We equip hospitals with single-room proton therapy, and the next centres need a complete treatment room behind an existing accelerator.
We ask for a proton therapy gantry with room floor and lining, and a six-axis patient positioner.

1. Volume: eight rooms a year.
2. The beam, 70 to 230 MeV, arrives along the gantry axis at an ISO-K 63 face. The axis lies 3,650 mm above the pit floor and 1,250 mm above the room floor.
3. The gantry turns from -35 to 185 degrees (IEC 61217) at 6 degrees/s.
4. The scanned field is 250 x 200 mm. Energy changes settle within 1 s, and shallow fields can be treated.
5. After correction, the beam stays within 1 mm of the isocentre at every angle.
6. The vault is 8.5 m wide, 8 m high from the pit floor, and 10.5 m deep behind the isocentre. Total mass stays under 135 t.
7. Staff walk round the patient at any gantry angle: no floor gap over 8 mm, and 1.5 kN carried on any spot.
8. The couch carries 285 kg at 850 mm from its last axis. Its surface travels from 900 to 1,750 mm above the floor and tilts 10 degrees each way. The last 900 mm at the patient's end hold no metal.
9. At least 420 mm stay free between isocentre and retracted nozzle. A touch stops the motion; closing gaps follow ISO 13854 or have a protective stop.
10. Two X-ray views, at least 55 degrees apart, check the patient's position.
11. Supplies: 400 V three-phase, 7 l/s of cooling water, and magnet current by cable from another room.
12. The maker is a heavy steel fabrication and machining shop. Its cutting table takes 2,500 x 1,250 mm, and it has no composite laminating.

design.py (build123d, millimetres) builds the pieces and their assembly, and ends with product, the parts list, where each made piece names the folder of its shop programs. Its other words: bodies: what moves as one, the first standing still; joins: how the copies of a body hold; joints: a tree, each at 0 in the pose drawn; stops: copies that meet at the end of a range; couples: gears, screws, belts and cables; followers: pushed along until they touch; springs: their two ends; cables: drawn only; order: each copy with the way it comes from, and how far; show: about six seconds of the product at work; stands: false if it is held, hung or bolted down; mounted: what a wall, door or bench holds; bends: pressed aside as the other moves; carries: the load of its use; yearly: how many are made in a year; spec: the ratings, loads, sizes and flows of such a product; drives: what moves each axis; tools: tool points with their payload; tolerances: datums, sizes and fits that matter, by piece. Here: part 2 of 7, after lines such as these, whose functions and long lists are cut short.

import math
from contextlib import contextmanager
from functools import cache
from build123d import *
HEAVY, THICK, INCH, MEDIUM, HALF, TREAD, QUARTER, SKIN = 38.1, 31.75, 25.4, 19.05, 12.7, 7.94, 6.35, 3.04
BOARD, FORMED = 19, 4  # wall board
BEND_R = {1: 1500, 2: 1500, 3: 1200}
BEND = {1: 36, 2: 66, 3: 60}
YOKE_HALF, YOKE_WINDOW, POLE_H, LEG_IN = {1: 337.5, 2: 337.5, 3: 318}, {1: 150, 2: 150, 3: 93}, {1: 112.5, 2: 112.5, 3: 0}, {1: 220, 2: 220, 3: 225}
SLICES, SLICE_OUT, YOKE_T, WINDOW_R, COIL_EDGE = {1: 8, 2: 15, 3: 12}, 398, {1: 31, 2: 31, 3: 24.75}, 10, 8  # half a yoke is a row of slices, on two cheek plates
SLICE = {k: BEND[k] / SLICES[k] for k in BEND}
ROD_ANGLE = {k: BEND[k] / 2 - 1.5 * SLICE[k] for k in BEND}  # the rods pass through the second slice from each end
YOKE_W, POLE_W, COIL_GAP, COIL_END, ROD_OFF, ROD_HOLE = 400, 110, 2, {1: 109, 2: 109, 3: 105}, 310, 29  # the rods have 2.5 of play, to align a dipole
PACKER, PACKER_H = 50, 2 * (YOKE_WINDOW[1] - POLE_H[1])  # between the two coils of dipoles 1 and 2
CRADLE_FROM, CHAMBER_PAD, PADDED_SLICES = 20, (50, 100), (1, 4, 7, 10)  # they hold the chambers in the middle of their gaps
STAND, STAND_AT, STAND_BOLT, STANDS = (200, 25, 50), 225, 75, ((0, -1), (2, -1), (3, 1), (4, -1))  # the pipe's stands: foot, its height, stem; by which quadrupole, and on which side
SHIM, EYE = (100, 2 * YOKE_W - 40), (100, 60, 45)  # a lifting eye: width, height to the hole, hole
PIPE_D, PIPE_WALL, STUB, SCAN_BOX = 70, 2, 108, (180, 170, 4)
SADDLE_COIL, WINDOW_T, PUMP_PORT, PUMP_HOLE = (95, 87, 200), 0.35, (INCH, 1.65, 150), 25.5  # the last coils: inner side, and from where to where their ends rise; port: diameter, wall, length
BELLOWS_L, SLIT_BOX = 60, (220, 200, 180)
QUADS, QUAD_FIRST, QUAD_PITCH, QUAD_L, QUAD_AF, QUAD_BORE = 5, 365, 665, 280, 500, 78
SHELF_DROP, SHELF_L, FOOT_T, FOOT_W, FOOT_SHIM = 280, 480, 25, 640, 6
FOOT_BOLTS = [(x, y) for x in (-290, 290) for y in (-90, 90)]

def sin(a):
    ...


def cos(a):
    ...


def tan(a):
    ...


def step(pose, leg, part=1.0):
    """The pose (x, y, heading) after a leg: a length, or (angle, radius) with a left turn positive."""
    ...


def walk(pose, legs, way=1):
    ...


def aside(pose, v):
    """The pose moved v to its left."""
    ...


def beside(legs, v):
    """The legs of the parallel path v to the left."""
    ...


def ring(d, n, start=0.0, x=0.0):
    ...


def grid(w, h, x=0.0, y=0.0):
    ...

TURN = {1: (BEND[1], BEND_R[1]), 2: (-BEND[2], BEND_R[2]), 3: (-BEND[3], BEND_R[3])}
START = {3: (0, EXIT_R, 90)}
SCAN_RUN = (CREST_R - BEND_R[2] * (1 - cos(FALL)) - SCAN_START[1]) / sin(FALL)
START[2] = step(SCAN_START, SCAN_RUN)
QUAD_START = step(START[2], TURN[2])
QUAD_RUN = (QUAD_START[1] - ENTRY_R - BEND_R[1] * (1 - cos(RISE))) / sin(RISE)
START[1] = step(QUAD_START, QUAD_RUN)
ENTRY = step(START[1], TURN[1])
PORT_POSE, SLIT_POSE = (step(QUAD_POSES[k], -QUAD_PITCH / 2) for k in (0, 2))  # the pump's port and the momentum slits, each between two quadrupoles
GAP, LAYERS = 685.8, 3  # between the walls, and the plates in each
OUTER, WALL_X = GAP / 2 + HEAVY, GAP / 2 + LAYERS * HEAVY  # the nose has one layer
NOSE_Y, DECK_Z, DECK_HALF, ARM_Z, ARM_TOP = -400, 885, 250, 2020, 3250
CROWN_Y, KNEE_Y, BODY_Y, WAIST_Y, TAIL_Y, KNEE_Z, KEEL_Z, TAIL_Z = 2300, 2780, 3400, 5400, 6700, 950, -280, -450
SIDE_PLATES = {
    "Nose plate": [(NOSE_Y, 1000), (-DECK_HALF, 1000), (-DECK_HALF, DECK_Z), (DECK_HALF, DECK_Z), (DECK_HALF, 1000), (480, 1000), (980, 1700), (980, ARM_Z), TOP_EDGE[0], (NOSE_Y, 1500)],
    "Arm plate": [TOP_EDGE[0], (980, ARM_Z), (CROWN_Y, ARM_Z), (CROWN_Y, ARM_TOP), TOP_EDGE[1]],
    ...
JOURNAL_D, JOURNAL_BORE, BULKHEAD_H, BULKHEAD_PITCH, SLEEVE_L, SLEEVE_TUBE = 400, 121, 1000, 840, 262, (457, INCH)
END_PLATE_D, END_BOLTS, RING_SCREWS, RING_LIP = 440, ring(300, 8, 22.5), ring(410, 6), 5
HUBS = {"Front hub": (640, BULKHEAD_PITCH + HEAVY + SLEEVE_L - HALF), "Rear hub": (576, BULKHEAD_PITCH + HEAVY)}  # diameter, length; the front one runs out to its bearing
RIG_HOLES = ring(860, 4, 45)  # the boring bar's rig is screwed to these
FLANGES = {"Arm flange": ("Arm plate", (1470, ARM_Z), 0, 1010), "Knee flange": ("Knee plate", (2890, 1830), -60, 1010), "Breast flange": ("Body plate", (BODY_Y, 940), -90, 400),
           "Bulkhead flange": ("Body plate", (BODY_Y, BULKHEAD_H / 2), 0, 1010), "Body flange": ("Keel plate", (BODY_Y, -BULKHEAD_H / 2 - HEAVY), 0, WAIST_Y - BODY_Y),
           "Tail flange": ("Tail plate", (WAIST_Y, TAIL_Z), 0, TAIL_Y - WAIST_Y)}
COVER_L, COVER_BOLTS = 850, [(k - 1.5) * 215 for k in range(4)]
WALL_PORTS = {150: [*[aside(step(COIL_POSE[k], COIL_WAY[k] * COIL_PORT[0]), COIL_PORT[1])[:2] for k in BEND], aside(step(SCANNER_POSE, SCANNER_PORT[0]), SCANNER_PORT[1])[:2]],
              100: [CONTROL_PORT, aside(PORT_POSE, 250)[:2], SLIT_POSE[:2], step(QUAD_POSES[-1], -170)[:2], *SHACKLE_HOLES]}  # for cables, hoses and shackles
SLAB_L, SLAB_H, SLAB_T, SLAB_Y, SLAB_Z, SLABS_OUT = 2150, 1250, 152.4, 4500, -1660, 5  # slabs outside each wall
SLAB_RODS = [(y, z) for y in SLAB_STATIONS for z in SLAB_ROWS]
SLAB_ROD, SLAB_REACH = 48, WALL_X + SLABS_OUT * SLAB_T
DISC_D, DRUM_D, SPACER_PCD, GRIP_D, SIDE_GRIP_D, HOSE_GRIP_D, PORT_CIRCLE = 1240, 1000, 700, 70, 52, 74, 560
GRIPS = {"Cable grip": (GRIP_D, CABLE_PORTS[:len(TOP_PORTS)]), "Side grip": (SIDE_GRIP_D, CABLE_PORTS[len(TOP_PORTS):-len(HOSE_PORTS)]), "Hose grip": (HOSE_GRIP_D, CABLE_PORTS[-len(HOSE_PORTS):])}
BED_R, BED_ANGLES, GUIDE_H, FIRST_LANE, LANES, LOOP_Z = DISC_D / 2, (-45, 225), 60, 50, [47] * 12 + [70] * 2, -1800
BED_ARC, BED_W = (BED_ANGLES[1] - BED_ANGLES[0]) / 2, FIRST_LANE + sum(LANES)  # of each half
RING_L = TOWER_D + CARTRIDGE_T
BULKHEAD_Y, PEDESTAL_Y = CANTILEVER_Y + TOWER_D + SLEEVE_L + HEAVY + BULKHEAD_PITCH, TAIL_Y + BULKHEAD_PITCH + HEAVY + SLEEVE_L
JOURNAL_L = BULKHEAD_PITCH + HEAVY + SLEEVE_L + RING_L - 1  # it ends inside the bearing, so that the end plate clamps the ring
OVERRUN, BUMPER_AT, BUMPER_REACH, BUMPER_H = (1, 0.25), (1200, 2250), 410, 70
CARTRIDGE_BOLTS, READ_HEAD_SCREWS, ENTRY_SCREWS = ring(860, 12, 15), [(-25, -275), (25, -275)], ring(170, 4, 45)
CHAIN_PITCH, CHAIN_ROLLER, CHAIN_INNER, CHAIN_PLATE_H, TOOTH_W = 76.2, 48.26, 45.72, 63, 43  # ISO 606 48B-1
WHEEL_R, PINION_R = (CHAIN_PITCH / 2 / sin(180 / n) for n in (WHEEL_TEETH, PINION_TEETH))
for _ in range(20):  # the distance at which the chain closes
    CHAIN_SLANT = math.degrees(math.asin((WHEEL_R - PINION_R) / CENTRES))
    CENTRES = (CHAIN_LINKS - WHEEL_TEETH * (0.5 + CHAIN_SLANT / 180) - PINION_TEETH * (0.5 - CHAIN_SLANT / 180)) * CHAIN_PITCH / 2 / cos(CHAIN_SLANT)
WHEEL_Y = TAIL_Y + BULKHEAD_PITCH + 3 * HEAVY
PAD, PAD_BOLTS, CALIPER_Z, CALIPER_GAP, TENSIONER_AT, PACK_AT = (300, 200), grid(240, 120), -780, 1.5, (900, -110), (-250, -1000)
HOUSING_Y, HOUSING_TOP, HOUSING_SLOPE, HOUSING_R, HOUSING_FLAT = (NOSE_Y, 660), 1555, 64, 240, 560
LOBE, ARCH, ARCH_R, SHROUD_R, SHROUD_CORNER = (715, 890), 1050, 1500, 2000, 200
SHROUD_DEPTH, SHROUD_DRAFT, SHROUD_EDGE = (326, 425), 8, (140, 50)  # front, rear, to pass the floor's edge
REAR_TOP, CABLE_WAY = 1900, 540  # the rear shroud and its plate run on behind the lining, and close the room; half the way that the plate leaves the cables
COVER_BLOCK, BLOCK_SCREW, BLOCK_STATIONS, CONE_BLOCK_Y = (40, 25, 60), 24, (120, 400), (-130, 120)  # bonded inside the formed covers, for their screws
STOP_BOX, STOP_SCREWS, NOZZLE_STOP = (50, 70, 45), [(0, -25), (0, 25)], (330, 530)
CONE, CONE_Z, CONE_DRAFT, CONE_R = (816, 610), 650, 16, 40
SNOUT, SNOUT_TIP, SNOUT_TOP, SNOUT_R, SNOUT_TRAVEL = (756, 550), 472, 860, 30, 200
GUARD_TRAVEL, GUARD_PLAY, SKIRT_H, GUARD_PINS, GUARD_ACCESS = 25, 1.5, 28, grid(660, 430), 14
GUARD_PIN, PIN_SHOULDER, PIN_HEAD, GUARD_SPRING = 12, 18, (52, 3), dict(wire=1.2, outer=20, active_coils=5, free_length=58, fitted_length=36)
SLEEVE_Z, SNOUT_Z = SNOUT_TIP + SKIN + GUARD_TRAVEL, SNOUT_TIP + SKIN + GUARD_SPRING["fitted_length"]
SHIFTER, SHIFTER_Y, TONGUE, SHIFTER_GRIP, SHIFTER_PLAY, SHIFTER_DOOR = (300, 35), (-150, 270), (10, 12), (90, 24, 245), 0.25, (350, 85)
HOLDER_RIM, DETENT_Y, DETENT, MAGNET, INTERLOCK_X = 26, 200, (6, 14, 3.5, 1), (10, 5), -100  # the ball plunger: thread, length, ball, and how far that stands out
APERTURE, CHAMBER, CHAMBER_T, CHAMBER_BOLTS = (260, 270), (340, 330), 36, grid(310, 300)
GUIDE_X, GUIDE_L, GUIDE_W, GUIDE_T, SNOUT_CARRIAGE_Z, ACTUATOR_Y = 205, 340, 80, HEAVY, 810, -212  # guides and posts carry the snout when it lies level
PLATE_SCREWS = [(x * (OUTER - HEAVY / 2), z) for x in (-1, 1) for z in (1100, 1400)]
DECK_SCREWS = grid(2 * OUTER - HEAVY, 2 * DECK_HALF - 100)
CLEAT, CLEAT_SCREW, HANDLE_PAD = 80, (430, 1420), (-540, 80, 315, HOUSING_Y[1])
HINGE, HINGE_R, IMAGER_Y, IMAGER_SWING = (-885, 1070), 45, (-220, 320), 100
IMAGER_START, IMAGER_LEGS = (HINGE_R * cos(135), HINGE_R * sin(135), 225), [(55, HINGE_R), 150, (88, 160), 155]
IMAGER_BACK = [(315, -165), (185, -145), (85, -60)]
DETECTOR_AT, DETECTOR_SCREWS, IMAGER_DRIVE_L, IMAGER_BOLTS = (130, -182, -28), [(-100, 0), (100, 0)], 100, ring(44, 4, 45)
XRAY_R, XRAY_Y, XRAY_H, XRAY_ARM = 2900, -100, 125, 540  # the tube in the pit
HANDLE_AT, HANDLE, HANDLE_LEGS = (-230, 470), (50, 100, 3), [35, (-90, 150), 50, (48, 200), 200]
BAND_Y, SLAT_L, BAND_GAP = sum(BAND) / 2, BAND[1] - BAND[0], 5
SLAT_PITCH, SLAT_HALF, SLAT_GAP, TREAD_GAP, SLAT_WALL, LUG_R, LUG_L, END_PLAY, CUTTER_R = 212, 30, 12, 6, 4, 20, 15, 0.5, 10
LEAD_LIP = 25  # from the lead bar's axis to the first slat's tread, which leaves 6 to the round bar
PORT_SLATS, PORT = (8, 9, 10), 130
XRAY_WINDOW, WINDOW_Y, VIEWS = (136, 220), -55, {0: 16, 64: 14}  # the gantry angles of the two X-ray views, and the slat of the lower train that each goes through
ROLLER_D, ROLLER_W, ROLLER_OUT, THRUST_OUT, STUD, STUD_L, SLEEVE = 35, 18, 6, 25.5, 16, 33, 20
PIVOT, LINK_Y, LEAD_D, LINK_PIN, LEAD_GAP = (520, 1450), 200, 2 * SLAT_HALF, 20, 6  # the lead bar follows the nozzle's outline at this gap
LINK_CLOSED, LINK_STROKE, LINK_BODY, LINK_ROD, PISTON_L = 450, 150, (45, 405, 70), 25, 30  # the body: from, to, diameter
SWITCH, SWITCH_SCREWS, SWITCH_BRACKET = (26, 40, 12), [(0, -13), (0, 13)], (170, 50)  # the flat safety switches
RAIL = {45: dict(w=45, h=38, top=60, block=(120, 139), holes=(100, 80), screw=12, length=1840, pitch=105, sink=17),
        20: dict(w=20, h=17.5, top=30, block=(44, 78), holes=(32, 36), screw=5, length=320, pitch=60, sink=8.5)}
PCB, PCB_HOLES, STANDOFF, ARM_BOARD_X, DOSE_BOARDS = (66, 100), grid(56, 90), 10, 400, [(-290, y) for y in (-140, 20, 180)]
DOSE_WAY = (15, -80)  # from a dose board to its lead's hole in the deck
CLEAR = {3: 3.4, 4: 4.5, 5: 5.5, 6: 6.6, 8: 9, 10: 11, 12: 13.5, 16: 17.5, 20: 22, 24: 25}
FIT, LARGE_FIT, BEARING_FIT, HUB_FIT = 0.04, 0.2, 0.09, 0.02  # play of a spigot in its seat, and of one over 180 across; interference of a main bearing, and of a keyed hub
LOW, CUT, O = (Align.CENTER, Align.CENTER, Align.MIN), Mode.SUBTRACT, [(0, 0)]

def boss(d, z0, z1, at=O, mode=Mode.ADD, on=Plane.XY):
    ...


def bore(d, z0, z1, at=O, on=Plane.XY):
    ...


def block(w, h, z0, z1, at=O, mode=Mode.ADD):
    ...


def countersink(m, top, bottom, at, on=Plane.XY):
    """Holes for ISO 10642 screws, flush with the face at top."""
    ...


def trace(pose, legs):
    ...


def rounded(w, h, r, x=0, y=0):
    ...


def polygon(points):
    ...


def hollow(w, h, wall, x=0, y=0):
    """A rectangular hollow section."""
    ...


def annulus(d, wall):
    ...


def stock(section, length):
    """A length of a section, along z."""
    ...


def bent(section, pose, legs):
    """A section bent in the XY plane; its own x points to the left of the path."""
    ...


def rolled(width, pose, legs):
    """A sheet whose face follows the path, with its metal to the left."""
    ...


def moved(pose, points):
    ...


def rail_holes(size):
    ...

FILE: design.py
@cache
def make_tensioner():
    """Its foot lies on z = 0, and its shoe on the inside of the chain's lower run."""
    plane = PEDESTAL_Y - INCH - WHEEL_Y - TOOTH_W / 2
    reach = WHEEL_R - TENSIONER_AT[0] * sin(CHAIN_SLANT) + TENSIONER_AT[1] * cos(CHAIN_SLANT) - CHAIN_PLATE_H / 2
    with BuildPart() as p:
        block(*PAD, 0, 25)
        extrude(Rot(0, 0, CHAIN_SLANT) * rounded(120, 90, 10), plane + 45)
        boss(36, -90, reach - 20, [(0, plane)], on=Plane(Rot(0, 0, CHAIN_SLANT) * Plane.XZ.location))
        extrude(Pos(0, 0, plane) * Rot(0, 0, CHAIN_SLANT) * rounded(260, 40, 15, 0, 20 - reach), 46, both=True)
        bore(CLEAR[16], 0, 25, PAD_BOLTS)
    return p.part


@cache
def make_caliper():
    """Its foot lies on z = 0, and the disc runs between the pads; springs and piston lie on the foot's side."""
    disc = PEDESTAL_Y - INCH - TAIL_Y - BULKHEAD_PITCH - HEAVY
    with BuildPart() as p:
        block(*PAD, 0, 25)
        block(170, 150, 0, disc + HEAVY + 40, [(0, 0)])
        block(170, 200, disc - 36, disc + HEAVY + 40, [(0, 120)])
        boss(150, disc - 110, disc - 36, [(0, 60)])
        boss(22, -100, 0, [(30, disc - 60)], on=Plane.YZ)  # G1/4 pressure port
        block(200, 100, disc - CALIPER_GAP, disc + HEAVY + CALIPER_GAP, [(0, 200)], CUT)
        bore(CLEAR[16], 0, 25, PAD_BOLTS)
    return p.part


@cache
def make_power_pack():
    """Tank, valve block, motor and accumulator. Without current its valves dump the oil, and the caliper's springs close it."""
    with BuildPart() as p:
        block(*PAD, 0, 6)
        extrude(rounded(190, 200, 15, 0, -60), 200)
        block(190, 60, 0, 200, [(0, 70)])
        boss(140, -100, -330, [(-20, 120)], on=Plane.XZ)
        boss(70, -100, -240, [(58, 42)], on=Plane.XZ)
        boss(22, 0, 105, [(70, 120)], on=Plane.YZ)  # G1/4 pressure port
        bore(CLEAR[16], 0, 6, PAD_BOLTS)
    return p.part


SOCKETS, GLANDS = [(x, y) for y in (-108, -36, 36, 108) for x in (-62, 0, 62)], [(x, 110 * k - 275) for k in range(6) for x in (-48, 48)]
BARRELS, BARREL_H, MANIFOLD_L, OUTLETS = (-50, 50), 80, (180, 520), [100 * k - 200 for k in range(5)]


@cache
def make_terminal_box(length=300, d=36, magnets=False):
    with BuildPart() as p:
        block(*PAD, 0, 6)
        extrude(rounded(190, length, 12), 130)
        boss(d, 130, 150, GLANDS if magnets else SOCKETS)  # a gland or a keyed socket for each cable
        bore(CLEAR[16], 0, 6, PAD_BOLTS)
    return p.part


@cache
def make_water_manifold(outlets=True):
    """Flow and return side by side; the hoses over the drum come to their -y ends."""
    half = MANIFOLD_L[outlets] / 2
    with BuildPart() as p:
        block(*PAD, 0, 6)
        block(170, 120, 0, BARREL_H)
        boss(80, -half, half, [(x, BARREL_H) for x in BARRELS], on=Plane.XZ)
        if outlets:
            boss(56, BARREL_H, 150, [(x, y) for x in BARRELS for y in OUTLETS])
        bore(CLEAR[16], 0, 6, PAD_BOLTS)
    return p.part


@cache
def make_end_buffer():
    """Its plunger opens two limit switches in the first 3 mm of its stroke."""
    with BuildPart() as p:
        block(*PAD, 0, 25)
        block(180, 130, 0, BUMPER_H + 55)
        boss(80, 0, BUMPER_REACH - 80, [(0, BUMPER_H)], on=Plane.YZ)
        boss(60, 0, BUMPER_REACH, [(0, BUMPER_H)], on=Plane.YZ)
        bore(CLEAR[16], 0, 25, PAD_BOLTS)
    return p.part


# ======================================================================== Gantry: girder
def dipole_pose(k):
    """The centre of a dipole's bend, and the turn that brings local y onto its middle."""
    middle, left = step(START[k], TURN[k], 0.5), math.copysign(1, TURN[k][0])
    return (*aside(middle, left * BEND_R[k])[:2], middle[2] + (180 if left > 0 else 0))


def dipole_rods(k, offsets=(-ROD_OFF, ROD_OFF)):
    return [((BEND_R[k] + v) * sin(a), (BEND_R[k] + v) * cos(a)) for v in offsets for a in (-ROD_ANGLE[k], ROD_ANGLE[k])]


@cache
def make_side_plate(name):
    with BuildPart() as p:
        extrude(polygon(SIDE_PLATES[name]), HEAVY)
        bore(ROD_HOLE, 0, HEAVY, [q for k in BEND for q in moved(dipole_pose(k), dipole_rods(k))])
        for d, places in WALL_PORTS.items():
            bore(d, 0, HEAVY, places)
        bore(SLAB_ROD + 2, 0, HEAVY, moved((SLAB_Y, SLAB_Z, 0), SLAB_RODS))
        if name == "Nose plate":
            bore(8, NOSE_Y, NOSE_Y + 24, sorted({(z, HEAVY / 2) for _, z in PLATE_SCREWS}), Plane.YZ)
            bore(10, -DECK_Z, -DECK_Z - 26, sorted({(y, HEAVY / 2) for _, y in DECK_SCREWS}), Plane.XZ)
    return p.part


@cache
def make_batten():
    with BuildPart() as p:
        block(GAP, SHELF_L, 0, HEAVY)
    return p.part


@cache
def make_girder_flange(name):
    length = FLANGES[name][3]
    with BuildPart() as p:
        block(GAP, length, 0, HEAVY, [(0, length / 2)])
    return p.part


@cache
def make_cover_rail():
    with BuildPart() as p:
        block(LAYERS * HEAVY, COVER_L, 0, HEAVY)
        bore(24, 0, HEAVY, [(0, y) for y in COVER_BOLTS])
    return p.part


COVER_RAIL_X = GAP / 4 + WALL_X / 2
COVER_HOLES = [(k * COVER_RAIL_X, y) for k in (-1, 1) for y in COVER_BOLTS]


@cache
def make_girder_cover():
    """Its preloaded bolts carry the box's shear by friction; it comes off for the magnets."""
    with BuildPart() as p:
        block(2 * WALL_X, COVER_L, 0, HEAVY)
        bore(28, 0, HEAVY, COVER_HOLES)
    return p.part


@cache
def make_magnet_shelf():
    with BuildPart() as p:
        block(GAP, SHELF_L, 0, HEAVY)
        bore(20, 0, HEAVY, FOOT_BOLTS)
        bore(10, 0, HEAVY, grid(2 * STAND_BOLT, 2 * STAND_AT))
    return p.part


@cache
def make_lifting_eye():
    width, height, hole = EYE
    with BuildPart() as p:
        block(width, height, 0, THICK, [(0, height / 2)])
        boss(width, 0, THICK, [(0, height)])
        bore(hole, 0, THICK, [(0, height)])
    return p.part


@cache
def make_bulkhead():
    with BuildPart() as p:
        block(GAP, BULKHEAD_H, 0, HEAVY)
        bore(HUBS["Front hub"][0] + LARGE_FIT, 0, HEAVY)  # bored in line after welding
        bore(CLEAR[6], 0, HEAVY, RIG_HOLES)
    return p.part


@cache
def make_hub(name):
    """Welded into two plates, it holds a journal over its whole length."""
    d, length = HUBS[name]
    return stock(annulus(d, (d - JOURNAL_D) / 2), length)


@cache
def make_journal():
    """Ground from end to end, shrunk into its hub, and welded to it round the inner end, where it isn't bent."""
    with BuildPart() as p:
        boss(JOURNAL_D + BEARING_FIT, 0, JOURNAL_L)  # seat of the 23180 bearing, p6
        bore(JOURNAL_BORE, 0, JOURNAL_L)
        bore(20, JOURNAL_L - 42, JOURNAL_L, END_BOLTS)
    return p.part


@cache
def make_bearing_sleeve(length=SLEEVE_L):
    """The shoulder on which a main bearing stops."""
    return stock(annulus(*SLEEVE_TUBE), length)


@cache
def make_end_plate():
    with BuildPart() as p:
        boss(END_PLATE_D - 2 * LARGE_FIT, 0, INCH)
        bore(JOURNAL_BORE, 0, INCH)
        bore(CLEAR[20], 0, INCH, END_BOLTS)
        bore(8, 0, INCH, ENTRY_SCREWS)
        bore(6, 0, INCH, RING_SCREWS)
    return p.part


@cache
def make_drum_flange():
    with BuildPart() as p:
        boss(DISC_D, 0, HEAVY)
        bore(HUBS["Rear hub"][0] + LARGE_FIT, 0, HEAVY)  # bored in line after welding
        bore(CLEAR[6], 0, HEAVY, RIG_HOLES)
        for d, places in GRIPS.values():
            bore(d, 0, HEAVY, places)
    return p.part


@cache
def make_brake_disc():
    with BuildPart() as p:
        boss(DISC_D, 0, HEAVY)
        bore(HUBS["Rear hub"][0] + LARGE_FIT, 0, HEAVY)  # bored in line after welding
        bore(CLEAR[6], 0, HEAVY, RIG_HOLES)
        bore(24, 0, HEAVY, ring(SPACER_PCD, 12))
    return p.part


@cache
def make_drum_shell():
    """One of two halves: a whole one's blank would be too long for the cutting table."""
    with BuildPart() as p:
        revolve(Plane.XZ * panel(DRUM_D / 2 - HALF, DRUM_D / 2, 0, BULKHEAD_PITCH - HEAVY), Axis.Z, 180)
    return p.part


BED_START, BED_LEGS = (BED_R, 0, 90), [(BED_ARC, BED_R)]


@cache
def make_drum_bed():
    return rolled(BED_W, BED_START, BED_LEGS)


@cache
def make_drum_arc(cheek):
    """A guide between two lanes, or the cheek that stands on the drum and carries the bed's end."""
    inner, thickness = (DRUM_D / 2, QUARTER) if cheek else (BED_R, SKIN)
    with BuildPart() as p:
        revolve(Plane.XZ * panel(inner, BED_R + GUIDE_H, 0, thickness), Axis.Z, BED_ARC)
    return p.part


@cache
def make_wheel_spacer():
    with BuildPart() as p:
        extrude(annulus(SPACER_PCD + 110, 110), HEAVY)
        bore(CLEAR[24], 0, HEAVY, ring(SPACER_PCD, 12))
    return p.part


@cache
def make_counterweight():
    with BuildPart() as p:
        block(SLAB_L, SLAB_H, 0, SLAB_T)
        bore(SLAB_ROD + 2, 0, SLAB_T, SLAB_RODS)
    return p.part


# ======================================================================== Gantry: beam line
def sector(k, inner, outer, beyond=0):
    r, half = BEND_R[k], BEND[k] / 2 + beyond
    with BuildSketch() as s:
        with BuildLine():
            ends = [[((r + v) * sin(a), (r + v) * cos(a)) for a in (-half, 0, half)] for v in (inner, outer)]
            ThreePointArc(*ends[0])
            Line(ends[0][2], ends[1][2])
            ThreePointArc(*ends[1][::-1])
            Line(ends[1][0], ends[0][0])
        make_face()
    return s.sketch


@cache
def make_yoke_cheek(k):
    """Two lie on each other. The slices are welded to the inner one along their backs only, so no loop of metal goes round their flux."""
    with BuildPart() as p:
        extrude(sector(k, -YOKE_W, YOKE_W), YOKE_T[k], dir=(0, 0, 1))
        bore(CLEAR[24], 0, YOKE_T[k], dipole_rods(k))
    return p.part


def yoke_windows(k):
    """Across the beam and along the gap, from the yoke's middle plane: the coil's windows, and the gap over the pole."""
    spans = [(-LEG_IN[k], -POLE_W, YOKE_WINDOW[k]), (POLE_W, LEG_IN[k], YOKE_WINDOW[k]), (-POLE_W - 25, POLE_W + 25, PACKER_H / 2)] if POLE_H[k] else [(-LEG_IN[k], LEG_IN[k], YOKE_WINDOW[k])]
    return [rounded(b - a, depth + 25, WINDOW_R, (a + b) / 2, (25 - depth) / 2) for a, b, depth in spans]


def slice_half(k, v):
    """Half a slice's thickness, v outside the beam."""
    return (BEND_R[k] + v) * tan(SLICE[k] / 2)


@cache
def make_yoke_slice(k, rods=False):
    """The flux runs in its plane, and epoxy on glass cloth insulates it from the next: eddy currents die in 0.11 s, and an energy step settles in 0.6 s."""
    back = 2 * YOKE_T[k] - YOKE_HALF[k]
    with BuildPart() as p:
        extrude(polygon([(j * slice_half(k, v), v) for j, v in ((-1, -YOKE_W), (1, -YOKE_W), (1, SLICE_OUT), (-1, SLICE_OUT))]), back)
        for window in yoke_windows(k):
            extrude(Plane.YZ * window, slice_half(k, YOKE_W), both=True, mode=CUT)
        if rods:
            bore(CLEAR[24], back, 0, [(0, -ROD_OFF), (0, ROD_OFF)])
    return p.part


COIL_CORE = {k: LEG_IN[k] - COIL_GAP - COIL_END[k] for k in BEND}  # the centres of a coil's round corners lie this far from the beam


@cache
def make_coil(k):
    """Resin fills the gaps to pole and legs. The last dipole's two coils meet, and their ends rise over the chamber."""
    outline = offset(sector(k, -COIL_CORE[k], COIL_CORE[k]), COIL_END[k])
    with BuildPart() as p:
        if POLE_H[k]:
            extrude(outline - offset(sector(k, -POLE_W, POLE_W), COIL_GAP), POLE_H[k], dir=(0, 0, 1))
            chamfer(p.faces().sort_by(Axis.Z)[0].edges(), COIL_EDGE)
        else:
            (half, low, high), height = SADDLE_COIL, YOKE_WINDOW[k]
            extrude(outline - sector(k, -half, half, 10), height, dir=(0, 0, 1))
            chamfer([e for e in p.edges().group_by(Axis.Z)[0] if e.geom_type == GeomType.CIRCLE and abs(e.radius - BEND_R[k]) > half + 1], COIL_EDGE)
            extrude(Pos(0, 0, height - low) * (outline - sector(k, -YOKE_W, YOKE_W, 0.2)), high - low, dir=(0, 0, -1))
    return p.part


@cache
def make_coil_packer():
    return stock(rounded(PACKER, PACKER, 0), PACKER_H)


@cache
def make_chamber_cradle():
    """It fills the gap from the chamber to a leg."""
    with BuildPart() as p:
        extrude(panel(CRADLE_FROM, LEG_IN[1] - COIL_GAP, -PACKER_H / 2, PACKER_H / 2), MEDIUM)
        bore(PIPE_D + LARGE_FIT, 0, MEDIUM)
    return p.part


@cache
def make_chamber_pad():
    return stock(rounded(*CHAMBER_PAD, 0), YOKE_WINDOW[3] - SCAN_BOX[1] / 2)


@cache
def make_pipe_stand():
    """It is welded to the pipe once that lies in line, and takes its weight and the vacuum's thrust to a shelf."""
    (width, height, stem), shelf = STAND, -SHELF_DROP - FOOT_SHIM
    with BuildPart() as p:
        with BuildSketch() as s:
            add(panel(-width / 2, width / 2, shelf, shelf + height))
            add(panel(-stem / 2, stem / 2, shelf, 0))
            fillet([v for v in s.vertices() if abs(v.Y - shelf - height) < 0.01 and abs(v.X) < stem], height)
            Circle(PIPE_D / 2, mode=CUT)
        extrude(amount=INCH)
        bore(CLEAR[10], -shelf, -shelf - height, [(k * STAND_BOLT, INCH / 2) for k in (-1, 1)], Plane.XZ)
    return p.part


@cache
def make_pipe_ring():
    """It centres the entry pipe in the rear journal."""
    return stock(annulus(JOURNAL_BORE - 0.6, (JOURNAL_BORE - PIPE_D - 0.9) / 2), QUARTER)


@cache
def make_dipole_shim(k):
    """Ground to the gap that is measured once the dipole hangs in line."""
    thickness = GAP / 2 - YOKE_HALF[k]
    with BuildPart() as p:
        block(*SHIM, 0, thickness)
        bore(ROD_HOLE, 0, thickness, [(0, -ROD_OFF), (0, ROD_OFF)])
    return p.part


@cache
def make_foot_shim():
    """Ground to the survey of its shelf."""
    with BuildPart() as p:
        block(FOOT_W, QUAD_L, 0, FOOT_SHIM)
        bore(CLEAR[20], 0, FOOT_SHIM, FOOT_BOLTS)
    return p.part


def chamber_path(k):
    return step(START[k], -STUB), [STUB, TURN[k], STUB]


@cache
def make_dipole_chamber(k):
    return bent(hollow(*SCAN_BOX) if k == 3 else annulus(PIPE_D, PIPE_WALL), *chamber_path(k))


PIPE_END = PEDESTAL_Y + RING_L + INCH + QUARTER
SLIT_RUN = math.dist(SLIT_POSE[:2], QUAD_START[:2])
PIPES = {"Entry pipe": PIPE_END - ENTRY[0] - STUB - BELLOWS_L, "Quadrupole pipe": QUAD_RUN - SLIT_RUN - SLIT_BOX[2] / 2 - STUB - BELLOWS_L,
         "Slit pipe": SLIT_RUN - SLIT_BOX[2] / 2 - STUB - BELLOWS_L, "Scanner pipe": SCAN_RUN - 2 * STUB - QUARTER - BELLOWS_L}
PORT_RUN = 2 * QUAD_PITCH - SLIT_BOX[2] / 2


@cache
def make_pipe(name):
    with BuildPart() as p:
        extrude(annulus(PIPE_D, PIPE_WALL), PIPES[name])
        if name == "Quadrupole pipe":
            bore(PUMP_HOLE, 0, PIPE_D, [(0, PORT_RUN)], Plane.XZ)
    return p.part


@cache
def make_bellows():
    """The pipe parts at its clamp flange."""
    with BuildPart() as p:
        boss(PIPE_D, 0, BELLOWS_L)
        boss(84, 6, 34)
        boss(95, 38, BELLOWS_L - 6)
        bore(PIPE_D - 2 * PIPE_WALL, 0, BELLOWS_L)
    return p.part


@cache
def make_slit_box():
    """Two driven jaws cut the energy spread, and a wire grid that swings in finds the beam for the steering windings."""
    w, h, length = SLIT_BOX
    with BuildPart() as p:
        extrude(rounded(w, h, 20), length / 2 - 20, both=True)
        boss(PIPE_D, -length / 2, length / 2)
        boss(70, -h / 2 - 110, h / 2 + 110, on=Plane.XZ)
        bore(PIPE_D - 2 * PIPE_WALL, -length / 2, length / 2)
    return p.part


@cache
def make_pump_port():
    d, wall, length = PUMP_PORT
    with BuildPart() as p:
        boss(d, 0, length)
        boss(40, length - 3, length)  # ISO-KF 25 flange
        bore(d - 2 * wall, 0, length)
    return p.part


@cache
def make_vacuum_pump():
    with BuildPart() as p:
        block(*PAD, 0, 6)
        extrude(rounded(190, 260, 12), 120)  # backing pump and controller
        boss(110, -130, 60, [(0, 170)], on=Plane.XZ)
        boss(40, -160, -130, [(0, 170)], on=Plane.XZ)  # ISO-KF 25 inlet
        bore(CLEAR[16], 0, 6, PAD_BOLTS)
    return p.part


@cache
def make_entry_flange():
    with BuildPart() as p:
        extrude(annulus(210, (210 - PIPE_D - 0.3) / 2), QUARTER)
        bore(CLEAR[8], 0, QUARTER, ENTRY_SCREWS)
    return p.part


@cache
def make_chamber_lid():
    with BuildPart() as p:
        extrude(rounded(SCAN_BOX[0] + 4, SCAN_BOX[1] + 4, 10), QUARTER)
        bore(PIPE_D - 2 * PIPE_WALL, 0, QUARTER)
    return p.part


@cache
def make_window_frame():
    with BuildPart() as p:
        extrude(rounded(SCAN_BOX[0] + 40, SCAN_BOX[1] + 40, 15), QUARTER)
        extrude(rounded(SCAN_BOX[0] - 2 * SCAN_BOX[2], SCAN_BOX[1] - 2 * SCAN_BOX[2], 4), QUARTER, mode=CUT)
    return p.part


@cache
def make_beam_window():
    return stock(rounded(SCAN_BOX[0] + 30, SCAN_BOX[1] + 30, 15), WINDOW_T)


@cache
def make_entry_window():
    with BuildPart() as p:
        boss(130, 0, WINDOW_T)
    return p.part


def magnet_foot():
    """The foot on its shim, which lies at y = -SHELF_DROP; the beam runs along z."""
    block(FOOT_W, FOOT_T, -QUAD_L / 2, QUAD_L / 2, [(0, FOOT_T / 2 - SHELF_DROP)])
    block(200, 60, -QUAD_L / 2, QUAD_L / 2, [(0, 30 - SHELF_DROP)])
    bore(CLEAR[20], SHELF_DROP - FOOT_T, SHELF_DROP, FOOT_BOLTS, Plane.XZ)


@cache
def make_quadrupole():
    with BuildPart() as p:
        with BuildSketch():
            RegularPolygon(QUAD_AF / 2, 8, major_radius=False, rotation=22.5)
            RegularPolygon(QUAD_AF / 2 - 60, 8, major_radius=False, rotation=22.5, mode=CUT)
            with PolarLocations(140, 4, 45):
                Rectangle(130, 70)
            with PolarLocations(QUAD_BORE / 2 + 35, 4, 45):
                Circle(35)
        extrude(amount=QUAD_L / 2, both=True)
        magnet_foot()
    return p.part


@cache
def make_quadrupole_coils():
    with BuildPart() as p:
        for a in (45, 135, 225, 315):
            with BuildSketch(Plane((100 * cos(a), 100 * sin(a), 0), x_dir=(0, 0, 1), z_dir=(cos(a), sin(a), 0))):
                RectangleRounded(QUAD_L + 90, 150, 45)
                Rectangle(QUAD_L, 70, mode=CUT)
            extrude(amount=85)
        extrude(Pos(0, 0, QUAD_L / 2 + 20) * annulus(310, 15), 15)  # bus ring
    return p.part


@cache
def make_scanner():
    with BuildPart() as p:
        extrude(rounded(440, 440, 50) - rounded(240, 240, 0), QUAD_L / 2, both=True)
        block(200, 40, -QUAD_L / 2, QUAD_L / 2, [(0, -230)])
        magnet_foot()
    return p.part


@cache
def make_scanner_coils():
    with BuildPart() as p:
        extrude(rounded(240, 240, 0) - rounded(110, 110, 20), QUAD_L / 2, both=True)
        for z in (QUAD_L / 2, -QUAD_L / 2 - 60):
            extrude(Pos(0, 0, z) * (rounded(340, 340, 70) - rounded(110, 110, 20)), 60)
    return p.part


# ======================================================================== Nozzle
def shroud_outline(inset=0.0):
    """Two lobes under an arch, flanks that spread, and a top that runs behind the rim."""
    reach = -(LOBE[0] * cos(HOUSING_SLOPE) + LOBE[1] * sin(HOUSING_SLOPE))
    reach += math.sqrt(reach ** 2 + SHROUD_R ** 2 - LOBE[0] ** 2 - LOBE[1] ** 2)
    x, z, _ = step((*LOBE, HOUSING_SLOPE), reach)
    with BuildSketch() as s:
        with BuildLine():
            Polyline((-x, z), (-LOBE[0], LOBE[1]), (0, ARCH), LOBE, (x, z))
            ThreePointArc((x, z), (0, SHROUD_R), (-x, z))
        make_face()
        fillet([v for v in s.vertices() if abs(v.Y - z) < 0.01], SHROUD_CORNER)
        fillet([v for v in s.vertices() if abs(v.Y - LOBE[1]) < 0.01], HOUSING_R)
        fillet([v for v in s.vertices() if abs(v.Y - ARCH) < 0.01], ARCH_R)
        if inset:
            offset(amount=-inset)
    return s.sketch


def tub(outline, depth, draft, edge):
    """A drafted body with a round edge at its closed end."""
    with BuildPart() as p:
        extrude(outline, depth, dir=(0, 0, 1), taper=draft)
        fillet(p.faces().sort_by(Axis.Z)[-1].edges(), edge)
    return p.part


@cache
def shroud_body(rear, wall=0, skirt=0):
    depth = SHROUD_DEPTH[rear] - wall
    with BuildPart() as p:
        add(tub(Pos(0, 0, -skirt) * shroud_outline(wall / cos(SHROUD_DRAFT) - skirt * tan(SHROUD_DRAFT)), depth + skirt, SHROUD_DRAFT, SHROUD_EDGE[rear] - wall))
    return p.part


@cache
def make_shroud(rear):
    with BuildPart() as p:
        add(shroud_body(rear))
        add(shroud_body(rear, FORMED, 20), mode=CUT)
        if rear:  # the girder leaves through its open top
            split(bisect_by=Plane.XZ.offset(-REAR_TOP), keep=Keep.TOP)
    return p.part


LOBE_TURN = HOUSING_SLOPE + math.degrees(math.atan((ARCH - LOBE[1]) / LOBE[0]))
LOBE_CENTRE = aside(step((*LOBE, HOUSING_SLOPE), HOUSING_R * tan(LOBE_TURN / 2)), HOUSING_R)[:2]
HOUSING_Z = LOBE_CENTRE[1] - HOUSING_R
FLANK_START = (HOUSING_FLAT, HOUSING_Z, 0)
FLANK_LEGS = [LOBE_CENTRE[0] - HOUSING_FLAT, (HOUSING_SLOPE, HOUSING_R), (HOUSING_TOP - HOUSING_Z - HOUSING_R * (1 - cos(HOUSING_SLOPE))) / sin(HOUSING_SLOPE)]
FLANK_FOOT = walk(FLANK_START, FLANK_LEGS[:2])
CORNER_LINE = aside(FLANK_FOOT, SHROUD_CORNER)  # the shroud's round corner has its centre on this line
FLANK_L = math.sqrt((SHROUD_R - SHROUD_CORNER) ** 2 - (CORNER_LINE[0] * sin(HOUSING_SLOPE) - CORNER_LINE[1] * cos(HOUSING_SLOPE)) ** 2) - CORNER_LINE[0] * cos(HOUSING_SLOPE) - CORNER_LINE[1] * sin(HOUSING_SLOPE)
HOUSING_L = HOUSING_Y[1] - HOUSING_Y[0]

SHROUD_BLOCKS = [(k * x, z, 90 + k * HOUSING_SLOPE) for s in BLOCK_STATIONS for x, z, _ in [aside(step(FLANK_FOOT, s), FORMED / cos(SHROUD_DRAFT))] for k in (-1, 1)]
CONE_BLOCKS = [(k * (CONE[0] / 2 + (HOUSING_Z - CONE_Z) * tan(CONE_DRAFT) - FORMED / cos(CONE_DRAFT)), y, 90 + 90 * k) for y in CONE_BLOCK_Y for k in (-1, 1)]
SHROUD_SCREWS, CONE_SCREWS = ([step(q, BLOCK_SCREW)[:2] for q in poses] for poses in (SHROUD_BLOCKS, CONE_BLOCKS))
IMAGER_BRACKET_Y = (IMAGER_Y[0] + QUARTER + 1, IMAGER_Y[1] - QUARTER - IMAGER_DRIVE_L - HALF)


def flank_slots(side):
    """(from, to) along the flank's straight, and across it: the push links pass through, and the imager's brackets and cables on the left."""
    slots = [((-60 if side > 0 else 120, FLANK_LEGS[2] + 1), (BAND_Y + k * LINK_Y - 15, BAND_Y + k * LINK_Y + 15)) for k in (-1, 1)]
    slots += [((-50, 70), (y - 4, y + HALF + room)) for y, room in zip(IMAGER_BRACKET_Y, (4, 50)) if side < 0]
    return [(along, sorted(HOUSING_Y[1] - y if side > 0 else y - HOUSING_Y[0] for y in ys)) for along, ys in slots]


@cache
def make_flank(side):
    """Drawn as the right one, from the rear plate forward; the left one is turned about."""
    with BuildPart() as p:
        add(rolled(HOUSING_L, FLANK_START, FLANK_LEGS))
        for (s0, s1), (z0, z1) in flank_slots(side):
            legs = [(math.degrees(-s0 / HOUSING_R), HOUSING_R), s1] if s0 < 0 else [s1 - s0]
            add(bent(rounded(20, abs(z1 - z0), 0, 0, (z0 + z1) / 2), step(FLANK_FOOT, legs[0], -1) if s0 < 0 else step(FLANK_FOOT, s0), legs), mode=CUT)
    return p.part


CLEAT_SCREWS = [(k * CLEAT_SCREW[0], CLEAT_SCREW[1]) for k in (-1, 1)]


@cache
def make_housing_cleat():
    with BuildPart() as p:
        block(CLEAT, CLEAT, 0, HALF, [(OUTER + CLEAT / 2 - CLEAT_SCREW[0], 0)])
        bore(8, 0, HALF)
    return p.part


@cache
def make_handle_pad():
    return stock(panel(*HANDLE_PAD), HALF)


@cache
def make_cover_block(draft):
    """Its mitred end lies on the cover's wall, and its face y = 0 on the housing."""
    length, height, width = COVER_BLOCK
    with BuildPart() as p:
        extrude(polygon([(0, 0), (length, 0), (length, height), (height * tan(draft), height)]), width / 2, both=True)
        bore(6, 0, -height, [(BLOCK_SCREW, 0)], Plane.XZ)
    return p.part


@cache
def make_stop_button():
    """Its back lies on z = 0."""
    w, length, height = STOP_BOX
    with BuildPart() as p:
        extrude(rounded(w, length, 6), height)
        boss(22, 0, height + 20)
        boss(40, height + 10, height + 22)
        bore(5, 0, 14, STOP_SCREWS)
    return p.part


@cache
def make_housing_end(rear):
    with BuildPart() as p:
        extrude(shroud_outline(), SKIN, dir=(0, 0, 1))
        block(2 * LOBE_CENTRE[0], 200, 0, SKIN, [(0, HOUSING_Z + 100)])
        bore(CLEAR[6], 0, SKIN, SHROUD_SCREWS)
        if rear:
            block(2 * SHROUD_R, 1000, 0, SKIN, [(0, REAR_TOP + 500)], CUT)
            block(2 * CABLE_WAY, 1000, 0, SKIN, [(0, HOUSING_TOP + 500)], CUT)
            block(2 * OUTER + 20, 1000, 0, SKIN, [(0, 1720)], CUT)
            bore(CLEAR[8], 0, SKIN, CLEAT_SCREWS)
        else:
            bore(CLEAR[8], 0, SKIN, PLATE_SCREWS)
    return p.part


@cache
def make_housing_floor():
    with BuildPart() as p:
        block(2 * HOUSING_FLAT, HOUSING_L, 0, SKIN, [(0, sum(HOUSING_Y) / 2)])
        extrude(rounded(2 * OUTER + 100, 2 * DECK_HALF + 120, 40), SKIN, mode=CUT)
        bore(CLEAR[6], 0, SKIN, CONE_SCREWS)
        bore(CLEAR[5], 0, SKIN, moved((*NOZZLE_STOP, 0), STOP_SCREWS))
        bore(12, 0, SKIN, [NOZZLE_STOP])
    return p.part


def frustum(size, radius, height, draft, wall=0, past=0):
    """Narrow end on z = 0; past lengthens it at both ends."""
    grow = -wall / cos(draft) + (height + past) * tan(draft)
    with BuildPart() as p:
        extrude(Pos(0, 0, height + past) * rounded(size[0] + 2 * grow, size[1] + 2 * grow, radius + grow), height + 2 * past, dir=(0, 0, -1), taper=draft)
    return p.part


CONE_SIZES = (CONE, CONE_R, HOUSING_Z - CONE_Z, CONE_DRAFT)


@cache
def make_nozzle_cone():
    with BuildPart() as p:
        add(frustum(*CONE_SIZES))
        add(frustum(*CONE_SIZES, FORMED, 10), mode=CUT)
    return p.part


SNOUT_SIDES, SKIRT_R = [v - 2 * SNOUT_R for v in SNOUT], SNOUT_R + GUARD_PLAY + SKIN
SLEEVE_START, SLEEVE_HALF = (-SHIFTER_DOOR[0] / 2, SNOUT[1] / 2, 180), [(SNOUT_SIDES[0] - SHIFTER_DOOR[0]) / 2, (90, SNOUT_R), SNOUT_SIDES[1], (90, SNOUT_R)]
SLEEVE_LEGS = [*SLEEVE_HALF, SNOUT_SIDES[0], *SLEEVE_HALF[::-1]]
SKIRT_START, SKIRT_LEGS = (0, -SNOUT_SIDES[1] / 2 - SKIRT_R, 0), [SNOUT_SIDES[0] / 2, (90, SKIRT_R), SNOUT_SIDES[1], (90, SKIRT_R), SNOUT_SIDES[0] / 2]


@cache
def make_snout_sleeve():
    return rolled(SNOUT_TOP - SLEEVE_Z, SLEEVE_START, SLEEVE_LEGS)


@cache
def make_snout_back():
    """It closes the sleeve above the range shifter."""
    return stock(panel(-SHIFTER_DOOR[0] / 2, SHIFTER_DOOR[0] / 2, SLEEVE_Z + SHIFTER_DOOR[1], SNOUT_TOP), SKIN)


@cache
def make_guard_skirt():
    return rolled(SKIRT_H, SKIRT_START, SKIRT_LEGS)


SNOUT_POST_X = GUIDE_X + GUIDE_T + RAIL[20]["top"]
SNOUT_POST_L = SNOUT_CARRIAGE_Z + 40 - SNOUT_Z - QUARTER
SNOUT_SCREWS = grid(2 * SNOUT_POST_X + GUIDE_T, 50)
ACTUATOR_BOLTS = grid(54, 54)
SNOUT_WAY, FACE_SCREWS = (APERTURE[0], APERTURE[1] + 20), SNOUT_SCREWS + [(0, ACTUATOR_Y)]
GROOVE_X = SHIFTER[0] / 2 + TONGUE[0] + SHIFTER_PLAY
HOLDER_SCREWS = [(k * (GROOVE_X + HOLDER_RIM / 2), y) for k in (-1, 1) for y in (-120, 60, 240)]
GUARD_SWITCHES = [(x, y - math.copysign(PIN_SHOULDER / 2 + SWITCH[0] / 2 + 1, y), 90) for x, y in GUARD_PINS]
GUARD_SWITCH_SCREWS = [q for pose in GUARD_SWITCHES for q in moved(pose, SWITCH_SCREWS)]
INTERLOCK = (INTERLOCK_X, SHIFTER_Y[0] - SWITCH[0] / 2 - 0.5, 90)
INTERLOCK_SCREWS, MAGNET_AT = moved(INTERLOCK, SWITCH_SCREWS), (INTERLOCK_X, MEDIUM + SWITCH[2] / 2)
DECK_Z0 = DECK_Z - HALF
SNOUT_ROD_END = SNOUT_Z + QUARTER - DECK_Z0


@cache
def make_snout_face():
    """The guard's pins have the play to let it tilt, so a touch at any corner trips it."""
    inset = SKIN + LARGE_FIT
    with BuildPart() as p:
        extrude(rounded(SNOUT[0] - 2 * inset, SNOUT[1] - 2 * inset, SNOUT_R - inset) - rounded(*SNOUT_WAY, 20), QUARTER)
        countersink(6, 0, QUARTER, FACE_SCREWS)
        bore(5, 0, QUARTER, HOLDER_SCREWS)
        bore(GUARD_PIN + 1, 0, QUARTER, GUARD_PINS)
        bore(CLEAR[4], 0, QUARTER, GUARD_SWITCH_SCREWS + INTERLOCK_SCREWS)
    return p.part


@cache
def make_touch_guard():
    with BuildPart() as p:
        extrude(rounded(*[v + 2 * SKIRT_R for v in SNOUT_SIDES], SKIRT_R) - rounded(*SNOUT_WAY, 20), SKIN)
        countersink(4, 0, SKIN, GUARD_PINS)
        bore(GUARD_ACCESS, 0, SKIN, FACE_SCREWS)  # for the driver
    return p.part


@cache
def make_guard_window():
    """The beam goes through it, and a touch on it moves the guard."""
    return stock(rounded(SNOUT_WAY[0] + 40, SNOUT_WAY[1] + 40, 30), WINDOW_T)


PIN_Z = (GUARD_SPRING["fitted_length"] + QUARTER, GUARD_SPRING["fitted_length"] + QUARTER + SWITCH[2] + 2)  # its shoulder, and its head


@cache
def make_guard_pin():
    """It rests on its shoulder, with its head 2 over a switch."""
    with BuildPart() as p:
        boss(GUARD_PIN, 0, PIN_Z[0])
        boss(PIN_SHOULDER, *PIN_Z)
        boss(PIN_HEAD[0], PIN_Z[1], PIN_Z[1] + PIN_HEAD[1])
        bore(4, 0, 12)
    return p.part


@cache
def make_guard_spring():
    return stock(annulus(GUARD_SPRING["outer"], GUARD_SPRING["wire"]), GUARD_SPRING["fitted_length"])


def shifter_plan(width, corner, past=0):
    """From the shifter's front end to its rear one."""
    return rounded(width, SHIFTER_Y[1] + past - SHIFTER_Y[0], corner, 0, (sum(SHIFTER_Y) + past) / 2)


@cache
def make_shifter_holder():
    """The shifter's tongues slide in its rebates, up to its closed end."""
    half = GROOVE_X + HOLDER_RIM
    with BuildPart() as p:
        extrude(panel(-half, half, SHIFTER_Y[0] - HOLDER_RIM - 1, SHIFTER_Y[1] - 5), MEDIUM)
        extrude(shifter_plan(SHIFTER[0] + 1, 8, 30), MEDIUM, mode=CUT)
        extrude(shifter_plan(2 * GROOVE_X, 8, 30), TONGUE[1] + SHIFTER_PLAY, mode=CUT)
        bore(CLEAR[5], 0, MEDIUM, HOLDER_SCREWS)
        bore(CLEAR[4], 0, MEDIUM, INTERLOCK_SCREWS)
        bore(DETENT[0], -half, half, [(DETENT_Y, TONGUE[1] / 2)], Plane.YZ)
    return p.part


@cache
def make_ball_plunger():
    thread, length, ball, _ = DETENT
    with BuildPart() as p:
        boss(thread, -length, 0)
        bore(ball + 0.1, -ball - 1, 0)
        block(0.8, thread, -length, 1.6 - length, mode=CUT)
    return p.part


@cache
def make_plunger_ball():
    with BuildPart() as p:
        with Locations((0, 0, DETENT[3] - DETENT[2] / 2)):
            Sphere(DETENT[2] / 2)
    return p.part


@cache
def make_coded_magnet():
    with BuildPart() as p:
        boss(MAGNET[0] - 0.1, 0, MAGNET[1])
    return p.part


DIMPLE = DETENT[2] / 2 / tan(59)


@cache
def make_range_shifter():
    """For shallow fields. Two balls click into it when it is home, and a switch reads its magnet: the beam is held unless that agrees with the field's plan.."""
    width, height, y = SHIFTER_GRIP
    with BuildPart() as p:
        extrude(shifter_plan(SHIFTER[0], 10), SHIFTER[1])
        extrude(shifter_plan(SHIFTER[0] + 2 * TONGUE[0], 10), TONGUE[1])
        extrude(rounded(width, height, height / 2 - 1, 0, y), SHIFTER[1], mode=CUT)
        for k in (-1, 1):
            with Locations(Pos(k * (GROOVE_X - SHIFTER_PLAY), DETENT_Y, TONGUE[1] / 2) * Rot(0, -90 * k, 0)):
                Cone(DETENT[2] / 2, 0, DIMPLE, align=LOW, mode=CUT)
        bore(MAGNET[0], -SHIFTER_Y[0], -SHIFTER_Y[0] - MAGNET[1], [MAGNET_AT], Plane.XZ)
        with Locations(Pos(MAGNET_AT[0], SHIFTER_Y[0] + MAGNET[1], MAGNET_AT[1]) * Rot(-90, 0, 0)):
            Cone(MAGNET[0] / 2, 0, MAGNET[0] / 2 / tan(59), align=LOW, mode=CUT)
    return p.part


@cache
def make_nozzle_deck():
    with BuildPart() as p:
        extrude(rounded(2 * OUTER, 2 * DECK_HALF, 15) - rounded(*APERTURE, 20), HALF)
        bore(CLEAR[10], 0, HALF, DECK_SCREWS)
        bore(6, 0, HALF, CHAMBER_BOLTS + moved((0, ACTUATOR_Y, 0), ACTUATOR_BOLTS))
        bore(3, 0, HALF, [q for at in DOSE_BOARDS for q in moved((*at, 0), PCB_HOLES)])
        bore(12, 0, HALF, [(x + DOSE_WAY[0], y + DOSE_WAY[1]) for x, y in DOSE_BOARDS])
    return p.part


@cache
def make_snout_guide():
    with BuildPart() as p:
        block(GUIDE_W, GUIDE_L, 0, GUIDE_T, [(0, GUIDE_L / 2)])
        bore(5, GUIDE_T - 14, GUIDE_T, rail_holes(20))
    return p.part


@cache
def make_snout_post():
    with BuildPart() as p:
        block(GUIDE_W, SNOUT_POST_L, 0, GUIDE_T, [(0, SNOUT_POST_L / 2)])
        bore(CLEAR[5], 0, GUIDE_T, grid(*RAIL[20]["holes"], 0, SNOUT_POST_L - 40))
        bore(6, 0, -20, [(y, GUIDE_T / 2) for _, y in SNOUT_SCREWS[:2]], Plane.XZ)
    return p.part


@cache
def make_dose_chamber():
    with BuildPart() as p:
        extrude(rounded(*CHAMBER, 10), CHAMBER_T)
        for z in (0, CHAMBER_T - 8):
            block(*APERTURE, z, z + 8, mode=CUT)
        bore(CLEAR[6], 0, CHAMBER_T, CHAMBER_BOLTS)
    return p.part


@cache
def make_snout_actuator():
    with BuildPart() as p:
        block(70, 70, -8, 0)
        boss(56, -340, 0)
        bore(25.1, -340, -40)
        bore(40.1, -61 - SNOUT_TRAVEL - 21, -40)
        bore(CLEAR[6], -8, 0, ACTUATOR_BOLTS)
    return p.part


@cache
def make_snout_rod():
    with BuildPart() as p:
        boss(25, SNOUT_ROD_END, -41)
        boss(40, -81, -41)
        bore(6, SNOUT_ROD_END, SNOUT_ROD_END + 20)
    return p.part


@cache
def make_xray_tube():
    with BuildPart() as p:
        block(*PAD, 0, 6)
        block(130, 110, 0, 70)
        boss(150, -95, 95, [(0, XRAY_H)], on=Plane.YZ)
        block(90, 70, XRAY_H - 40, XRAY_H + 40, [(0, -95)])  # collimator
        bore(CLEAR[16], 0, 6, PAD_BOLTS)
    return p.part


@cache
def make_imager_bracket(driven):
    root = -OUTER - HINGE[0]
    with BuildPart() as p:
        extrude(polygon([(0, -18), (200, -18), (root, -50), (root, 50), (200, 18), (0, 18)]), HALF)
        boss(66, 0, HALF)
        bore(*((CLEAR[5], 0, HALF, IMAGER_BOLTS) if driven else (8, 0, HALF)))
    return p.part


@cache
def make_imager_drive():
    with BuildPart() as p:
        boss(70, 0, IMAGER_DRIVE_L - 6)
        bore(56.1, IMAGER_DRIVE_L - 20, IMAGER_DRIVE_L)
        bore(62.1, IMAGER_DRIVE_L - 30.1, IMAGER_DRIVE_L - 19.9)
        bore(5, 0, 12, IMAGER_BOLTS)
    return p.part


@cache
def make_imager_output():
    with BuildPart() as p:
        boss(56, IMAGER_DRIVE_L - 20, IMAGER_DRIVE_L)
        boss(62, IMAGER_DRIVE_L - 30, IMAGER_DRIVE_L - 20)
        bore(5, IMAGER_DRIVE_L - 12, IMAGER_DRIVE_L, IMAGER_BOLTS)
    return p.part


@cache
def make_imager_shell():
    return rolled(IMAGER_Y[1] - IMAGER_Y[0], IMAGER_START, IMAGER_LEGS)


@cache
def make_imager_end(driven):
    start, r = aside(IMAGER_START, SKIN), HINGE_R - SKIN
    with BuildPart() as p:
        with BuildSketch():
            with BuildLine():
                tip = trace(start, beside(IMAGER_LEGS, SKIN))
                Polyline(tip[:2], *IMAGER_BACK, (r * cos(30), r * sin(30)))
                RadiusArc((r * cos(30), r * sin(30)), start[:2], -r)
            make_face()
        extrude(amount=QUARTER, dir=(0, 0, 1))
        countersink(5, *((0, QUARTER) if driven else (QUARTER, 0)), moved(DETECTOR_AT, DETECTOR_SCREWS) + IMAGER_BOLTS * driven)
        if not driven:
            bore(10.03, 0, QUARTER)
    return p.part


DETECTOR_PLAY = 0.2  # at each end, so that it slides into the welded and painted case
DETECTOR_L = IMAGER_Y[1] - IMAGER_Y[0] - 2 * QUARTER - 2 * DETECTOR_PLAY


@cache
def make_detector():
    with BuildPart() as p:
        extrude(rounded(260, 24, 5), DETECTOR_L)
        for z in (0, DETECTOR_L - 15):
            bore(5, z, z + 15, DETECTOR_SCREWS)
    return p.part


@cache
def make_nozzle_handle():
    return bent(hollow(*HANDLE), (0, 0, -90), HANDLE_LEGS)


@cache
def make_handle_cap():
    return stock(rounded(*HANDLE[:2], 2 * HANDLE[2]), SKIN)


# ======================================================================== Rolling floor
SLAT_BACK = SLAT_HALF + SLAT_GAP  # from an axle to the next slat's wall
NOSE_HALF = SLAT_L / 2 - LUG_L - END_PLAY
LUG_BORE, PORT_BORE, PORT_DEPTH = SLEEVE + 0.03, STUD - 1.5, 26


def slat_section(lug_bore=LUG_BORE):
    """Lug on the origin, nose one pitch along x, tread on top."""
    h, inner = SLAT_HALF, SLAT_HALF - SLAT_WALL
    with BuildSketch() as s:
        Polygon((0, -LUG_R), (SLAT_BACK, -h), (SLAT_PITCH, -h), (SLAT_PITCH + h, 0), (SLAT_PITCH + h, h), (LUG_R, h), (0, LUG_R), align=None)
        Circle(LUG_R)
        Circle(lug_bore / 2, mode=CUT)
        with Locations((SLAT_PITCH, 0)):
            Circle(h)
            Circle(PORT_BORE / 2, mode=CUT)
        cell = (SLAT_PITCH - SLAT_BACK - h) / 2
        with Locations(*[(SLAT_BACK + (k + 0.5) * (cell + SLAT_WALL) + SLAT_WALL / 2, 0) for k in (0, 1)]):
            RectangleRounded(cell, 2 * inner, 5, mode=CUT)
    return s.sketch


def slat_notches(back):
    """Seen on the tread: the lug strip goes as far as back, but for its ends, and so do the nose's ends."""
    nose, half = SLAT_PITCH + SLAT_HALF, SLAT_L / 2
    with BuildSketch() as s:
        with Locations((back - 50, 0)):
            RectangleRounded(100, SLAT_L - 2 * LUG_L, CUTTER_R)
        with Locations(*[(SLAT_PITCH + 18, k * (NOSE_HALF + 25)) for k in (-1, 1)]):
            RectangleRounded(100, 50, CUTTER_R)
        for k in (-1, 1):
            add(polygon([(nose - 10, k * NOSE_HALF), (nose + 5, k * (NOSE_HALF - 15)), (nose + 5, k * half)]))
    return s.sketch


WINDOW_X = (SLAT_PITCH + SLAT_BACK - SLAT_HALF) / 2 + 6


@cache
def make_slat(window=0, lead=False):
    """The tread's lip closes the hinge to a gap that takes no finger. Over an X-ray window, which lies at this y, only the tread is left."""
    under = SLAT_HALF - SLAT_WALL
    with BuildPart() as p:
        extrude(Plane.XZ * slat_section(), SLAT_L / 2, both=True)
        extrude(slat_notches(LEAD_LIP if lead else SLAT_HALF + TREAD_GAP), SLAT_HALF, both=True, mode=CUT)
        extrude(Pos(0, 0, under) * slat_notches(SLAT_BACK), 2 * SLAT_HALF, dir=(0, 0, -1), mode=CUT)
        for k in (-1, 1):
            bore(STUD, k * NOSE_HALF, k * (NOSE_HALF - PORT_DEPTH), [(SLAT_PITCH, 0)], Plane.XZ)
        if window:
            extrude(Pos(0, 0, under) * rounded(*XRAY_WINDOW, 12, WINDOW_X, window), 2 * SLAT_HALF, dir=(0, 0, -1), mode=CUT)
    return p.part


@cache
def make_slat_port():
    return stock(rounded(PORT, PORT, 10), 1)


@cache
def make_track_roller():
    """The stud draws its sleeve tight on a slat's nose, and the next slat's lug turns on the sleeve. The thrust pad runs on the channel's web."""
    with BuildPart() as p:
        boss(ROLLER_D, ROLLER_OUT, ROLLER_OUT + ROLLER_W)
        boss(26, 0, THRUST_OUT)
        boss(SLEEVE, -LUG_L - END_PLAY, 0)
        boss(STUD, -STUD_L, 0)
        with BuildSketch(Plane.XY.offset(THRUST_OUT)):
            RegularPolygon(3, 6, major_radius=False)
        extrude(amount=-6, mode=CUT)
    return p.part


@cache
def make_lead_bar():
    with BuildPart() as p:
        boss(LEAD_D, -NOSE_HALF, NOSE_HALF)
        for k in (-1, 1):
            bore(STUD, k * NOSE_HALF, k * (NOSE_HALF - PORT_DEPTH))
        bore(16, -LEAD_D / 2, 0, [(0, -LINK_Y), (0, LINK_Y)], Plane.YZ)
    return p.part


@cache
def make_corner_filler(rear):
    """On the lead bar, it follows a shroud's draft and round edge to the slats' end."""
    depth, r = SHROUD_DEPTH[rear], SHROUD_EDGE[rear]
    straight, end = (depth - r * (1 - sin(SHROUD_DRAFT))) / cos(SHROUD_DRAFT), NOSE_HALF - abs(HOUSING_Y[rear] - BAND_Y) - SKIN
    start = step((0, 0, 90 - SHROUD_DRAFT), 80)
    with BuildSketch() as s:
        with BuildLine():
            x, y, _ = trace(start, [straight - 80, (SHROUD_DRAFT - 85, r)])
            Polyline((x, y), (x, max(y, end) + 1), (0, max(y, end) + 1), (0, start[1]), start[:2])
        make_face()
        add(panel(-1, 2 * r + depth, end, 2 * end), mode=CUT)
    with BuildPart() as p:
        extrude(s.sketch, QUARTER / 2, both=True)
    return p.part


PISTON_X = LINK_BODY[1] - 25 - LINK_STROKE - PISTON_L  # of the closed link


@cache
def make_push_link():
    """Electric cylinder along x, with its eye on the origin and its motor beside it."""
    start, end, d = LINK_BODY
    with BuildPart() as p:
        boss(50, -MEDIUM / 2, MEDIUM / 2)
        block(start, 50, -MEDIUM / 2, MEDIUM / 2, [(start / 2, 0)])
        boss(d, start, end, on=Plane.YZ)
        boss(d - 10, start, start + 200, [(0, d - 10)], on=Plane.YZ)
        bore(40.1, PISTON_X, PISTON_X + PISTON_L + LINK_STROKE, on=Plane.YZ)
        bore(LINK_ROD + 0.1, PISTON_X, end, on=Plane.YZ)
        bore(LINK_PIN + 0.03, -MEDIUM / 2, MEDIUM / 2)
    return p.part


@cache
def make_push_rod():
    """Along z, from the lead bar's axis back; its stud is screwed into the bar."""
    tail = PISTON_X - LINK_CLOSED
    with BuildPart() as p:
        boss(40, tail, tail + PISTON_L)
        boss(LINK_ROD, tail, -LEAD_D / 2)
        boss(16, -LEAD_D / 2, -3)
    return p.part


@cache
def make_link_lug():
    with BuildPart() as p:
        boss(70, 0, MEDIUM)
        extrude(polygon([(0, -35), (0, 35), (OUTER - PIVOT[0], 70), (OUTER - PIVOT[0], -70)]), MEDIUM)
        bore(16, 0, MEDIUM)
    return p.part
